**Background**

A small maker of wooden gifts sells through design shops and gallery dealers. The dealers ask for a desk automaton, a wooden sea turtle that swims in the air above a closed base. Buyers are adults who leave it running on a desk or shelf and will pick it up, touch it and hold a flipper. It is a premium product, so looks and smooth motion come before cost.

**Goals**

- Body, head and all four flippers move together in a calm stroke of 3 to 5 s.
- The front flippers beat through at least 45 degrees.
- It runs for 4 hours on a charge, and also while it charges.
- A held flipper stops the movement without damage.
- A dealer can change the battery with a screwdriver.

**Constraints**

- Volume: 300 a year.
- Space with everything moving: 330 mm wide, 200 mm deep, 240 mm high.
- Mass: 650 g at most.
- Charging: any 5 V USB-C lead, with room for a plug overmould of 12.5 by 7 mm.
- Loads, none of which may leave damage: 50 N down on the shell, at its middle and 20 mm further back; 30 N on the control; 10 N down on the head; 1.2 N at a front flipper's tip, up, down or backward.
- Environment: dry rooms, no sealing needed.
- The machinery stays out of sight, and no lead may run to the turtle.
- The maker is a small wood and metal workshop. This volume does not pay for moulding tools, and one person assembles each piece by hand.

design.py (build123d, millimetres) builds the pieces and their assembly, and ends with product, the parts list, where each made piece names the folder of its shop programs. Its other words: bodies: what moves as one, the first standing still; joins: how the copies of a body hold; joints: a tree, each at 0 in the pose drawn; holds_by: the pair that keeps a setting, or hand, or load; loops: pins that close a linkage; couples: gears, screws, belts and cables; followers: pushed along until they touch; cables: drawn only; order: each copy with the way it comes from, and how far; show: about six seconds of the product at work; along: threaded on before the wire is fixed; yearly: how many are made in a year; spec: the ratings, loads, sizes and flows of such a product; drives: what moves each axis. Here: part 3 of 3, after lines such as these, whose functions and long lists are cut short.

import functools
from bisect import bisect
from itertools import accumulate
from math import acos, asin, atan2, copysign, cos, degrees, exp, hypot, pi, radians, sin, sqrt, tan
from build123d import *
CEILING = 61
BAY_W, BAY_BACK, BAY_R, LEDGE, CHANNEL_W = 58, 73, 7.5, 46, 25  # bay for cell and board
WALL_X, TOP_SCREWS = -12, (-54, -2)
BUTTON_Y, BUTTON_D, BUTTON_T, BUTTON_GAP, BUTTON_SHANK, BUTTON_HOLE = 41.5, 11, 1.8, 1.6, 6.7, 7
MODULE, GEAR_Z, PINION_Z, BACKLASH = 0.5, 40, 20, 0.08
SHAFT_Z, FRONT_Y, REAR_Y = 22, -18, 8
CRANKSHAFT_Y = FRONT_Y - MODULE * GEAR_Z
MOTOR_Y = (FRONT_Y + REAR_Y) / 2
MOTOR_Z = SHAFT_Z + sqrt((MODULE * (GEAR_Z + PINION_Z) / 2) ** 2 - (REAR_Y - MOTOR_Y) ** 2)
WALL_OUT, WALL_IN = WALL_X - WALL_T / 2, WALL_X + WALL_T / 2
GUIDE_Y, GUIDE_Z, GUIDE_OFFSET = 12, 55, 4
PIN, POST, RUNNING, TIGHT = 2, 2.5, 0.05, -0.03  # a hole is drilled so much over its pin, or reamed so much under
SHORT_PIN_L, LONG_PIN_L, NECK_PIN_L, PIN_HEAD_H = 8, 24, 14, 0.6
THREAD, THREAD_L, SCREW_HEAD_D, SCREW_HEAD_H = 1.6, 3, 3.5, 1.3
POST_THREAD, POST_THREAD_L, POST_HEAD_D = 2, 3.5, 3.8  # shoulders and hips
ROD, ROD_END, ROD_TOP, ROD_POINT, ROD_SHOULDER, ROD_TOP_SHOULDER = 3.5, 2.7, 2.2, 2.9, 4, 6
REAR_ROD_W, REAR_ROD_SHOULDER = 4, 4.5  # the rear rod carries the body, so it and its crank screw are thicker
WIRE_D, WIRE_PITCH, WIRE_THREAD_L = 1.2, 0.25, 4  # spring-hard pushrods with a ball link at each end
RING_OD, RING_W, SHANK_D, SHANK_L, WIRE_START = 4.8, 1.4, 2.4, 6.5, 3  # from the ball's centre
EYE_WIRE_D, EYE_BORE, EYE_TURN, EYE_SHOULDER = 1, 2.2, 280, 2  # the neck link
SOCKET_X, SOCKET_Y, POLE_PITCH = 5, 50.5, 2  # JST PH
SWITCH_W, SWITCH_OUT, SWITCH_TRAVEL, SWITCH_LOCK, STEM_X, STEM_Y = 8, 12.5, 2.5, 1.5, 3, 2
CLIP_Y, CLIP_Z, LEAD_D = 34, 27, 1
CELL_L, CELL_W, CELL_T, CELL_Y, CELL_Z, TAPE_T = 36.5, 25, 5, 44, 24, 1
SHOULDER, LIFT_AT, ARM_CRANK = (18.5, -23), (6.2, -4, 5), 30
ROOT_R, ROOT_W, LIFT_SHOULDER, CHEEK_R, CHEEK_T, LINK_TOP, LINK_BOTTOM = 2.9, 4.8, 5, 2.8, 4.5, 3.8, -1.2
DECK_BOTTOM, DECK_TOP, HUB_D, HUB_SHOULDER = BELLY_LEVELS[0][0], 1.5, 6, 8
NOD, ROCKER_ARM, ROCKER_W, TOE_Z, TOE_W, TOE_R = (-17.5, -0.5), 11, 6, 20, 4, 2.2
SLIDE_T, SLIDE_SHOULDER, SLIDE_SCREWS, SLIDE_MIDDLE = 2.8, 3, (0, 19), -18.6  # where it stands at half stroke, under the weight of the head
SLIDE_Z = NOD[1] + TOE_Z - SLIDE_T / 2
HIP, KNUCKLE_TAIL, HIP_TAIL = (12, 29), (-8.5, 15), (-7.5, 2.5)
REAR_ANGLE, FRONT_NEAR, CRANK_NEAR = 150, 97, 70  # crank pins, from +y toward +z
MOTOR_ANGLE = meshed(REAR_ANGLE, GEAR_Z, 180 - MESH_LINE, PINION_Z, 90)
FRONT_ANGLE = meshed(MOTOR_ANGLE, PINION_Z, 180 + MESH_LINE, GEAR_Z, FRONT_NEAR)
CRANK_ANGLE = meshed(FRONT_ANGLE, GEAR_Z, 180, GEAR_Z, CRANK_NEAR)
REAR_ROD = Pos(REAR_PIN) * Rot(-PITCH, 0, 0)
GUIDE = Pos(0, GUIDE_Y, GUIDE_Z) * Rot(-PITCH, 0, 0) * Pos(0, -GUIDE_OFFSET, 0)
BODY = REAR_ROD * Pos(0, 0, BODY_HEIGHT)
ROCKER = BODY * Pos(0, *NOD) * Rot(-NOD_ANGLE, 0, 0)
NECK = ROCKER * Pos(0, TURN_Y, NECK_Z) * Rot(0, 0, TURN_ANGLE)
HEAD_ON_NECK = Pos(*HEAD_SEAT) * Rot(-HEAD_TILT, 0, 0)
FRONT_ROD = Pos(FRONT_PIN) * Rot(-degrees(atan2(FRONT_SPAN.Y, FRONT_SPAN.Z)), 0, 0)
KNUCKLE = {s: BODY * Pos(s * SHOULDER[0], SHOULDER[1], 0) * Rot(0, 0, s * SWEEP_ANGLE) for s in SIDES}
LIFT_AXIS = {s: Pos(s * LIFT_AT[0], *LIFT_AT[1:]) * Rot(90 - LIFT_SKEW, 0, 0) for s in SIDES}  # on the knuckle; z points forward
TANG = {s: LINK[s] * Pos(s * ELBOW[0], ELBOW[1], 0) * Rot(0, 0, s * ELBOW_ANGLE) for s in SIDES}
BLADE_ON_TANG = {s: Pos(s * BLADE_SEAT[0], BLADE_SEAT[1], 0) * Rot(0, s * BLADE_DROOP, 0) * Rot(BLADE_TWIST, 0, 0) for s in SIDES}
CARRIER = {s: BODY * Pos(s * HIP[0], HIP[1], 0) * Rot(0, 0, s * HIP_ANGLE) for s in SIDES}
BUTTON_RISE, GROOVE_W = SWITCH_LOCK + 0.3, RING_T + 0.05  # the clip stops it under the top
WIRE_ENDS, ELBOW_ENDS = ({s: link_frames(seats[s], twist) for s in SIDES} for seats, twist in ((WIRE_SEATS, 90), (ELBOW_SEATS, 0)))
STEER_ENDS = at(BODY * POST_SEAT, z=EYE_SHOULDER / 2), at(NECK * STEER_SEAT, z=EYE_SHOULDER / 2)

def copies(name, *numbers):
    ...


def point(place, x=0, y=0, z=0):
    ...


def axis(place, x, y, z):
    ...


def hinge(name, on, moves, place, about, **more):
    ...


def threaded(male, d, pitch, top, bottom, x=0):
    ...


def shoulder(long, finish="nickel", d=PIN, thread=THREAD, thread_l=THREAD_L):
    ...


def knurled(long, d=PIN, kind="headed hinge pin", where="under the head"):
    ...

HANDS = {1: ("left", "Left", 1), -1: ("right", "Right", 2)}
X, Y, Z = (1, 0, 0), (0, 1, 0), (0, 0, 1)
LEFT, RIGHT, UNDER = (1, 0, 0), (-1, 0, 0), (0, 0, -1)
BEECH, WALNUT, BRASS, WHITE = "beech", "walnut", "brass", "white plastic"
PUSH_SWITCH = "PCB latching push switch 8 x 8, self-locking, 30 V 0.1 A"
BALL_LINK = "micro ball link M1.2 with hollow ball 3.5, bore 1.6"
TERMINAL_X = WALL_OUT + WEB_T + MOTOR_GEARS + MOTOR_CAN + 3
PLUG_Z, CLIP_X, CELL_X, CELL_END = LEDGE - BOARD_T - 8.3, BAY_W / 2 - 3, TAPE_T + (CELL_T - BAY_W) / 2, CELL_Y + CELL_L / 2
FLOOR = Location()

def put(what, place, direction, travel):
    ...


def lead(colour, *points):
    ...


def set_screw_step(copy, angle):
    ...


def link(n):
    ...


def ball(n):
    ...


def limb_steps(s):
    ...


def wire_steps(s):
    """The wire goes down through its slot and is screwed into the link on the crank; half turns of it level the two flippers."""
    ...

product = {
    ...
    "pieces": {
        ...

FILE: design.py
        "Ball link": {"bought": BALL_LINK, "material": "acetal (POM)", "finish": "black plastic", "grams": 0.04, "threads": [threaded(False, WIRE_D, WIRE_PITCH, SHANK_L, SHANK_L - WIRE_THREAD_L)]},
        "Link ball": {"bought": BALL_LINK, "material": "stainless steel 303", "finish": "steel", "grams": 0.14},
        "Switch": {"bought": PUSH_SWITCH, "material": "PA6", "finish": "black plastic", "grams": 0.85},
        "Switch stem": {"bought": PUSH_SWITCH, "material": "acetal (POM)", "finish": WHITE, "grams": 0.1},
        "USB socket": {"bought": "USB-C socket, 6 pins, 5 V 3 A", "material": "stainless steel 304", "finish": "steel", "grams": 0.6},
        "Light pipe": {"bought": "right-angle light pipe 3 x 13, clear polycarbonate", "material": "PC", "finish": "clear", "grams": 0.1},
        "Lead socket": {"bought": "JST PH socket B2B-PH-K, 2 A", "material": "PA6", "finish": WHITE, "grams": 0.15},
        "Lead plug": {"bought": "JST PH plug PHR-2, 2 A", "material": "PA6", "finish": WHITE, "grams": 0.1},
        "Cell socket": {"bought": "JST PH socket B3B-PH-K, 2 A", "material": "PA6", "finish": WHITE, "grams": 0.2},
        "Cell plug": {"bought": "JST PH plug PHR-3, 2 A", "material": "PA6", "finish": WHITE, "grams": 0.15},
        "Cell": {"bought": "lithium polymer cell 502535, 3.7 V 400 mAh, with protection circuit and 10k thermistor, three leads", "finish": "aluminium", "grams": 9},
        "Foam tape": {"bought": "double-sided foam tape 20 x 28 x 1", "material": "foam", "finish": "black rubber", "grams": 0.1},
        "Lead clip": {"bought": "self-adhesive cable clip 3 mm", "material": "PA6", "finish": WHITE, "grams": 0.2},
        "Pad": {"bought": "FOOT 10x2", "finish": "black rubber"},
        "Cover screw": {"bought": "WOOD 2.5x12"},
        "Top screw": {"bought": "WOOD 2x12"},
        "Board screw": {"bought": "TAPPING 2.2x9.5"},
        "Ear screw": {"bought": "TAPPING 2.2x9.5"},
        "Motor screw": {"bought": "ISO7045 M1.6x3"},
        "Mast screw": {"bought": "ISO7045 M2x6"},
        "Set screw": {"bought": "ISO4026 M2x3"},
        "Gear screw": {"bought": "ISO4026 M2x5"},
        "Button clip": {"bought": "DIN6799 5"},
        "Small insert": {"bought": "INSERT M1.6x3"},
        "Large insert": {"bought": "INSERT M2x4"},
        "Belly screw": {"bought": "pan head tapping screw 1.7 x 10", "material": "steel", "finish": "blackened steel", "grams": 0.2, "threads": [threaded(True, 1.7, -0.6, 0, -10)]},
        "Sleeve screw": {"bought": "pan head tapping screw 1.4 x 5, head 2.2, cross recess, stainless", "material": "stainless steel 304", "finish": "steel", "grams": 0.065, "threads": [threaded(True, 1.4, -0.45, 0, -5)]},
        "Link screw": {"bought": "spectacle screw M1.6 x 6, head 2.5, slotted, stainless", "material": "stainless steel 304", "finish": "steel", "grams": 0.11, "threads": [threaded(True, THREAD, 0.35, 0, -6)]},
        "Rod screw": shoulder(ROD_SHOULDER),
        "Crank screw": shoulder(REAR_ROD_SHOULDER, "nickel", POST, POST_THREAD, POST_THREAD_L),
        "Rocker screw": shoulder(ROD_TOP_SHOULDER),
        "Eye screw": shoulder(EYE_SHOULDER),
        "Slide screw": shoulder(SLIDE_SHOULDER),
        "Swivel screw": shoulder(HUB_SHOULDER, "nickel", POST, POST_THREAD, POST_THREAD_L),
        "Lift screw": shoulder(LIFT_SHOULDER, "blackened steel", POST, POST_THREAD, POST_THREAD_L),
        "Pin": knurled(SHORT_PIN_L, kind="hinge pin", where="at one end"),
        "Rocker pin": knurled(LONG_PIN_L),
        "Guide pin": knurled(LONG_PIN_L),
        "Elbow pin": knurled(SHORT_PIN_L),
        "Toe pin": knurled(SHORT_PIN_L),
        "Neck pin": knurled(NECK_PIN_L, POST),
    },
    "bodies": {
        "base": ["Base-1"],
        "motor shaft": ["Gearmotor shaft-1", "Pinion-1", "Set screw-1"],
        "crankshaft": ["Crankshaft-1", "Gear-1", *copies("Wire crank", 1, 2), *ball(1), *ball(2), "Gear screw-1", *copies("Set screw", 4, 5)],
        "front crank": ["Stub shaft-1", "Gear-2", "Front crank-1", "Rod screw-1", "Gear screw-2", "Set screw-2"],
        "rear crank": ["Stub shaft-2", "Gear-3", "Rear crank-1", "Crank screw-1", "Gear screw-3", "Set screw-3"],
        "rod guide": ["Rod guide-1"],
        "body": ["Rear rod-1", "Shell-1", "Belly-1", "Body frame-1", "Mast screw-1", "Rocker pin-1", *copies("Belly screw", *range(1, 8)), *copies("Slide screw", 1, 2), *copies("Swivel screw", 1, 2, 3, 4),
                 "Eye screw-1", *ball(5), *ball(6), *copies("Small insert", 3, 4, 7, 9, 10), *copies("Large insert", 1, 2, 3, 4)],
        "front rod": ["Front rod-1"],
        "rocker": ["Rocker-1", "Rocker screw-1", "Small insert-11", "Neck pin-1", "Toe pin-1"],
        "slide": ["Slide-1"],
        "head": ["Neck carrier-1", "Head-1", "Eye screw-2", "Small insert-8"],
        "neck link": ["Neck link-1"],
        "switch stem": ["Switch stem-1"],
        "button": ["Button-1", "Button clip-1"],
        **{f"{hand} {name}": parts for hand, Hand, n in HANDS.values() for name, parts in (
            ("knuckle", [f"{Hand} knuckle-1", f"Pin-{n}", f"Lift screw-{n}", f"Large insert-{n + 4}"]),
            ("arm", [f"{Hand} arm link-1", f"{Hand} sleeve-1", f"Elbow pin-{n}", *ball(n + 2), f"Small insert-{n}", *copies("Sleeve screw", 2 * n - 1, 2 * n)]),
            ("blade", [f"{Hand} tang-1", f"{Hand} blade-1", *ball(n + 6), f"Small insert-{n + 4}"]),
            ("elbow rod", [f"{Hand} elbow rod-1", *copies("Ball link", n + 4, n + 6)]),
            ("wire", [f"{Hand} drive wire-1", *copies("Ball link", n, n + 2)]),
            ("rear flipper", [f"{Hand} rear carrier-1", f"{Hand} rear flipper-1", f"Pin-{n + 2}"]))},
    },
    "joins": [
        *[[bush, "Drive frame-1", "press"] for bush in copies("Bush", 1, 2, 3, 4, 5, 6)],
        *[[pad, "Cover-1", "glue"] for pad in copies("Pad", 1, 2, 3, 4)],
        ["Guide pin-1", "Drive frame-1", "press"], ["Button clip-1", "Button-1", "snap"], ["Light pipe-1", "Base-1", "glue"],
        *[[part, "Board-1", "solder"] for part in ("Switch-1", "USB socket-1", "Lead socket-1", "Cell socket-1")],
        ["Lead plug-1", "Lead socket-1", "press"], ["Cell plug-1", "Cell socket-1", "press"],  # held by their contacts and friction ribs
        ["Foam tape-1", "Base-1", "glue"], ["Cell-1", "Foam tape-1", "glue"], ["Lead clip-1", "Base-1", "glue"],
        *[[part, "Body frame-1", "press"] for part in ("Rocker pin-1", *copies("Small insert", 3, 4, 7, 9, 10), *copies("Large insert", 1, 2, 3, 4))],
        *[[part, "Rocker-1", "press"] for part in ("Neck pin-1", "Toe pin-1", "Small insert-11")],
        ["Small insert-8", "Neck carrier-1", "press"], ["Head-1", "Neck carrier-1", "glue"],
        *[join for _, Hand, n in HANDS.values() for join in (
            [f"Pin-{n}", f"{Hand} knuckle-1", "press"], [f"Pin-{n + 2}", f"{Hand} rear carrier-1", "press"], [f"Elbow pin-{n}", f"{Hand} arm link-1", "press"],
            [f"Large insert-{n + 4}", f"{Hand} knuckle-1", "press"], [f"Small insert-{n}", f"{Hand} arm link-1", "press"], [f"Small insert-{n + 4}", f"{Hand} tang-1", "press"],
            [f"{Hand} blade-1", f"{Hand} tang-1", "glue"], [f"{Hand} rear flipper-1", f"{Hand} rear carrier-1", "glue"])],
    ],
    # The ranges from body pitch to the hips are what one turn of the cranks gives, with a little to spare; no joint runs into a stop.
    # The neck link's balls are wire eyes on shoulder screws, which turn freely but tilt only 18 degrees
    "joints": [
        hinge("crankshaft", "base", "crankshaft", Pos(0, CRANKSHAFT_Y, SHAFT_Z), X),
        hinge("front crank", "base", "front crank", Pos(WALL_X, FRONT_Y, SHAFT_Z), X),
        hinge("rear crank", "base", "rear crank", Pos(WALL_X, REAR_Y, SHAFT_Z), X),
        hinge("motor", "base", "motor shaft", Pos(WALL_OUT, MOTOR_Y, MOTOR_Z), X),
        hinge("body pitch", "base", "rod guide", Pos(0, GUIDE_Y, GUIDE_Z), X, range=[-0.7, 10.1]),
        {"name": "body heave", "type": "slide", "on": "rod guide", "moves": "body", "at": point(GUIDE), "axis": axis(GUIDE, *Z), "range": [-4.2, 2.1]},
        hinge("neck nod", "body", "rocker", ROCKER, X, range=[-2.7, 10.7]),
        hinge("front rod", "front crank", "front rod", FRONT_ROD, X),
        {"name": "slide", "type": "slide", "on": "body", "moves": "slide", "at": point(BODY, 0, SLIDE_SCREWS[0], SLIDE_Z), "axis": axis(BODY, *Y), "range": [-3.8, 1]},
        hinge("neck turn", "rocker", "head", NECK, Z, range=[-12.7, 3.4]),
        {"name": "neck link", "type": "ball", "on": "head", "moves": "neck link", "at": point(Pos(STEER_ENDS[1])), "axis": axis(Location(), *(STEER_ENDS[0] - STEER_ENDS[1]).normalized())},
        *[joint for s, (hand, _, _) in HANDS.items() for joint in (
            hinge(f"{hand} shoulder sweep", "body", f"{hand} knuckle", KNUCKLE[s] * Pos(0, 0, LIFT_AT[2]), (0, 0, s), range=[-6.2, 18.8]),
            hinge(f"{hand} shoulder lift", f"{hand} knuckle", f"{hand} arm", KNUCKLE[s] * LIFT_AXIS[s], (0, 0, s), range=[-55, 0.5]),
            hinge(f"{hand} elbow", f"{hand} arm", f"{hand} blade", TANG[s], (0, 0, s), range=[-15.3, 23.4]),
            hinge(f"{hand} hip", "body", f"{hand} rear flipper", CARRIER[s] * Pos(0, 0, LIFT_AT[2]), (0, 0, s), range=[-6.6, 27.2]),
            {"name": f"{hand} wire", "type": "ball", "on": f"{hand} arm", "moves": f"{hand} wire", "at": point(WIRE_ENDS[s][1]), "axis": axis(WIRE_ENDS[s][1], *Z)},
            {"name": f"{hand} elbow rod", "type": "ball", "on": "body", "moves": f"{hand} elbow rod", "at": point(ELBOW_ENDS[s][0]), "axis": axis(ELBOW_ENDS[s][0], *Z)})],
        {"name": "switch", "type": "slide", "on": "base", "moves": "switch stem", "at": [0, BUTTON_Y, LEDGE + SWITCH_W], "axis": list(Z), "range": [SWITCH_LOCK - SWITCH_TRAVEL, SWITCH_LOCK], "holds_by": ["Switch-1", "Switch stem-1"]},
        {"name": "button", "type": "slide", "on": "base", "moves": "button", "at": [0, BUTTON_Y, CEILING], "axis": list(Z), "range": [-BUTTON_GAP, BUTTON_RISE]},
    ],
    "followers": [{"joint": "button", "between": ["Button-1", "Switch stem-1"], "toward": -1}],
    # One slide times nod, shoulders, elbows and hips together
    "loops": [
        {"between": ["body", "rear crank"], "at": point(REAR_ROD), "axis": list(X)},
        {"between": ["front rod", "rocker"], "at": point(ROCKER, y=-ROCKER_ARM), "axis": list(X)},
        {"between": ["slide", "rocker"], "type": "slot", "at": point(ROCKER, SHORT_PIN_L / 2, 0, TOE_Z), "axis": list(X), "along": axis(BODY, *Z)},
        {"between": ["neck link", "body"], "type": "ball", "at": point(Pos(STEER_ENDS[0])), "axis": axis(BODY, *Z)},
        *[loop for s, (hand, _, _) in HANDS.items() for loop in (
            {"between": ["slide", f"{hand} knuckle"], "type": "slot", "at": point(KNUCKLE[s], s * KNUCKLE_TAIL[0], KNUCKLE_TAIL[1], SLIDE_Z + SLIDE_T / 2), "axis": axis(BODY, *Z), "along": list(X)},
            {"between": ["slide", f"{hand} rear flipper"], "type": "slot", "at": point(CARRIER[s], s * HIP_TAIL[0], HIP_TAIL[1], SLIDE_Z + SLIDE_T / 2), "axis": axis(BODY, *Z), "along": list(X)},
            {"between": [f"{hand} wire", "crankshaft"], "type": "ball", "at": point(WIRE_ENDS[s][0]), "axis": list(X)},
            {"between": [f"{hand} elbow rod", f"{hand} blade"], "type": "ball", "at": point(ELBOW_ENDS[s][1]), "axis": axis(TANG[s], *Z)})],
    ],
    "couples": [
        {"follows": "front crank", "drive": "crankshaft", "ratio": -1, "between": ["Gear-2", "Gear-1"]},
        {"follows": "motor", "drive": "front crank", "ratio": -GEAR_Z / PINION_Z, "between": ["Pinion-1", "Gear-2"]},
        {"follows": "rear crank", "drive": "motor", "ratio": -PINION_Z / GEAR_Z, "between": ["Gear-3", "Pinion-1"]},
    ],
    # The board holds the motor to 0.18 A, which is 0.1 N m at the crankshaft and 8.3 N in a wire; a wire buckles at 9.3 N, and springs back.
    "drives": [{"joint": "crankshaft", "by": ["Gearmotor-1", "Gearmotor shaft-1"], "rated": 0.09, "peak": 0.1, "speed": 100}],
    # Supply: USB-C 5 V, 0.4 A at most, feeds the charger (0.21 A, with a lamp) and through a diode the motor rail (4.3 V); the cell is then cut off from that rail.
    # Cell: 3.7 V, feeds the motor rail without USB, by red and black leads to the three-pole plug; the white one takes its thermistor to the charger.
    # Motor: 0.07 A running and 0.18 A held, behind a resettable fuse, from the two-pole plug through the clip. The button turns on its MOSFET through a
    # supervisor, which reads the rail ahead of the fuse and stops it under 3.08 V. There is no other sensor, and no brake.
    "cables": [
        *[lead(colour, ((TERMINAL_X, MOTOR_Y, MOTOR_Z + 4 * s), X), ((CLIP_X, MOTOR_Y + 9, CLIP_Z + 3 * s), Y), ((CLIP_X, CLIP_Y - 5, CLIP_Z + 0.55 * s), Y), ((CLIP_X, CLIP_Y + 5, CLIP_Z + 0.55 * s), Y),
               ((SOCKET_X + 8, SOCKET_Y, CLIP_Z + s), RIGHT), ((SOCKET_X + s * POLE_PITCH / 2, SOCKET_Y, PLUG_Z), Z)) for s, colour in ((1, "red"), (-1, "black"))],
        *[lead(colour, ((CELL_X, CELL_END, CELL_Z + 2 * s), Y), ((CELL_X + 7, CELL_END + 6, CELL_Z + 2 * s), X), ((s * POLE_PITCH - SOCKET_X, CELL_END - 2, CELL_Z + 2 * s), (0, -1, 0)),
               ((s * POLE_PITCH - SOCKET_X, SOCKET_Y, PLUG_Z), Z)) for s, colour in ((1, "red"), (0, "black"), (-1, "white"))],
    ],
    # Every screw that goes into brass takes a drop of threadlocker. The ball links' threads are moulded tight, and lock on their wires by friction.
    "order": [
        {"put": ["Base-1"]},
        put("Button-1", FLOOR, Z, 15), {"put": ["Button clip-1"], "path": [[0, -10, 0], [0, 0, -60]]},
        {"group": "board", "steps": [{"put": ["Board-1"]}, put(["Switch-1", "Switch stem-1"], FLOOR, Z, 10), put("USB socket-1", FLOOR, Z, 10), put(["Lead socket-1", "Cell socket-1"], FLOOR, UNDER, 10)]},
        {"put": ["@board"], "path": [[0, -1.5, 0], [0, 0, -65]]},
        put(copies("Board screw", 1, 2, 3, 4), FLOOR, UNDER, 55), put("Light pipe-1", FLOOR, Y, 15),
        # Each gear is meshed so that a 1.5 mm rigging pin drops through it into the frame. When all three do, the stroke is timed and the pins come out.
        {"group": "drive", "steps": [
            {"put": ["Drive frame-1"]}, put(copies("Bush", 1, 2, 3), FLOOR, RIGHT, 8), put(copies("Bush", 4, 5, 6), FLOOR, LEFT, 8),
            put(["Gearmotor-1", "Gearmotor shaft-1"], FLOOR, LEFT, 45), put(copies("Motor screw", 1, 2), FLOOR, RIGHT, 8), put("Pinion-1", FLOOR, RIGHT, 12), set_screw_step("Set screw-1", MOTOR_ANGLE),
            put(["Crankshaft-1", *copies("Stub shaft", 1, 2)], FLOOR, LEFT, 70),
            put("Gear-3", FLOOR, RIGHT, 12), set_screw_step("Gear screw-3", REAR_ANGLE), put("Gear-2", FLOOR, RIGHT, 12), set_screw_step("Gear screw-2", FRONT_ANGLE),
            put("Gear-1", FLOOR, RIGHT, 22), set_screw_step("Gear screw-1", CRANK_ANGLE),
            put(["Front crank-1", "Rear crank-1"], FLOOR, LEFT, 8), set_screw_step("Set screw-2", FRONT_ANGLE), set_screw_step("Set screw-3", REAR_ANGLE),
            put("Wire crank-1", FLOOR, LEFT, 8), set_screw_step("Set screw-4", CRANK_ANGLE), put("Wire crank-2", FLOOR, RIGHT, 8), set_screw_step("Set screw-5", CRANK_ANGLE),
            put("Rod guide-1", FLOOR, (0, -1, 0), 15), put("Guide pin-1", FLOOR, LEFT, 26),
            put("Rear rod-1", REAR_ROD, Z, 45), put("Crank screw-1", FLOOR, LEFT, 10), put("Front rod-1", FRONT_ROD, Z, 45), put("Rod screw-1", FLOOR, LEFT, 10),
            put(link(1), FLOOR, LEFT, 6), put("Link screw-1", FLOOR, LEFT, 8), put(link(2), FLOOR, RIGHT, 6), put("Link screw-2", FLOOR, RIGHT, 8)]},
        put("@drive", REAR_ROD, UNDER, 180),
        put(copies("Ear screw", 1, 2), FLOOR, UNDER, 55), put(copies("Top screw", 1, 2), FLOOR, Z, 15),
        {"put": ["Foam tape-1"], "path": [[3, 0, 0], [0, 0, -40]]}, {"put": ["Cell-1"], "path": [[3, 0, 0], [0, 0, -40]]}, {"put": ["Lead clip-1"], "path": [[-3, 0, 0], [0, 0, -40]]},
        put(["Lead plug-1", "Cell plug-1"], FLOOR, UNDER, 45),
        {"group": "turtle", "steps": [
            {"put": ["Body frame-1"]}, put([*copies("Small insert", 3, 4, 7, 9, 10), *copies("Large insert", 1, 2, 3, 4)], BODY, Z, 6),
            {"group": "neck", "steps": [{"put": ["Neck carrier-1"]}, put("Small insert-8", NECK, Z, 5)]},
            {"group": "rocker", "steps": [{"put": ["Rocker-1"]}, put("Small insert-11", FLOOR, RIGHT, 5), put("Toe pin-1", FLOOR, RIGHT, 10), put("@neck", ROCKER, (0, -1, 0), 12), put("Neck pin-1", NECK, Z, 16)]},
            put("@rocker", BODY, Z, 25), put("Rocker pin-1", FLOOR, LEFT, 36), *limb_steps(1), *limb_steps(-1),
            put("Slide-1", BODY, Z, 10), put(copies("Slide screw", 1, 2), BODY, Z, 8),
            put("Neck link-1", BODY, Z, 5), put("Eye screw-1", BODY, Z, 6), put("Eye screw-2", NECK, Z, 6),
            put("Belly-1", BODY, UNDER, 15), put(copies("Belly screw", 1, 2, 3, 4), BODY, UNDER, 12)]},
        put("@turtle", BODY, Z, 40),
        put("Mast screw-1", FLOOR, LEFT, 45), put("Rocker screw-1", FLOOR, LEFT, 45),
        *wire_steps(1), *wire_steps(-1),
        put("Head-1", NECK * HEAD_ON_NECK, (0, -1, 0), 15),
        put("Shell-1", BODY, Z, 40), put(copies("Belly screw", 5, 6, 7), BODY, UNDER, 15),
        put("Cover-1", FLOOR, UNDER, 8), put(copies("Cover screw", 1, 2, 3, 4), FLOOR, UNDER, 15), put(copies("Pad", 1, 2, 3, 4), FLOOR, UNDER, 5),
    ],
    "show": [{"move": {"switch": SWITCH_LOCK - SWITCH_TRAVEL}, "seconds": 0.25}, {"move": {"switch": 0}, "seconds": 0.25}, {"move": {"crankshaft": 720}, "seconds": 7.2, "steady": True}],
    "spec": {"grams": 582, "size": [270, 160, 200], "volts": 3.7, "watts": 0.3, "run_hours": 4,
             # A hand on the shell, over the rod and further aft, a finger on the button, a knock on the head, and the push at a blade's tip that tips the whole over: up, down and aft
             "loads": [*[{"on": "Shell-1", "newtons": 50, "way": list(UNDER), "at": point(BODY, 0, y, z)} for y, z in ((0, 33), (30, 31))], {"on": "Button-1", "newtons": 30, "way": list(UNDER)},
                       {"on": "Head-1", "newtons": 10, "way": list(UNDER), "at": point(NECK * HEAD_ON_NECK, 0, -45, 13)},
                       *[{"on": "Left blade-1", "newtons": 1.2, "way": list(push), "at": point(TANG[1] * BLADE_ON_TANG[1], 95, 9, 4)} for push in (Z, UNDER, Y)]]},
}
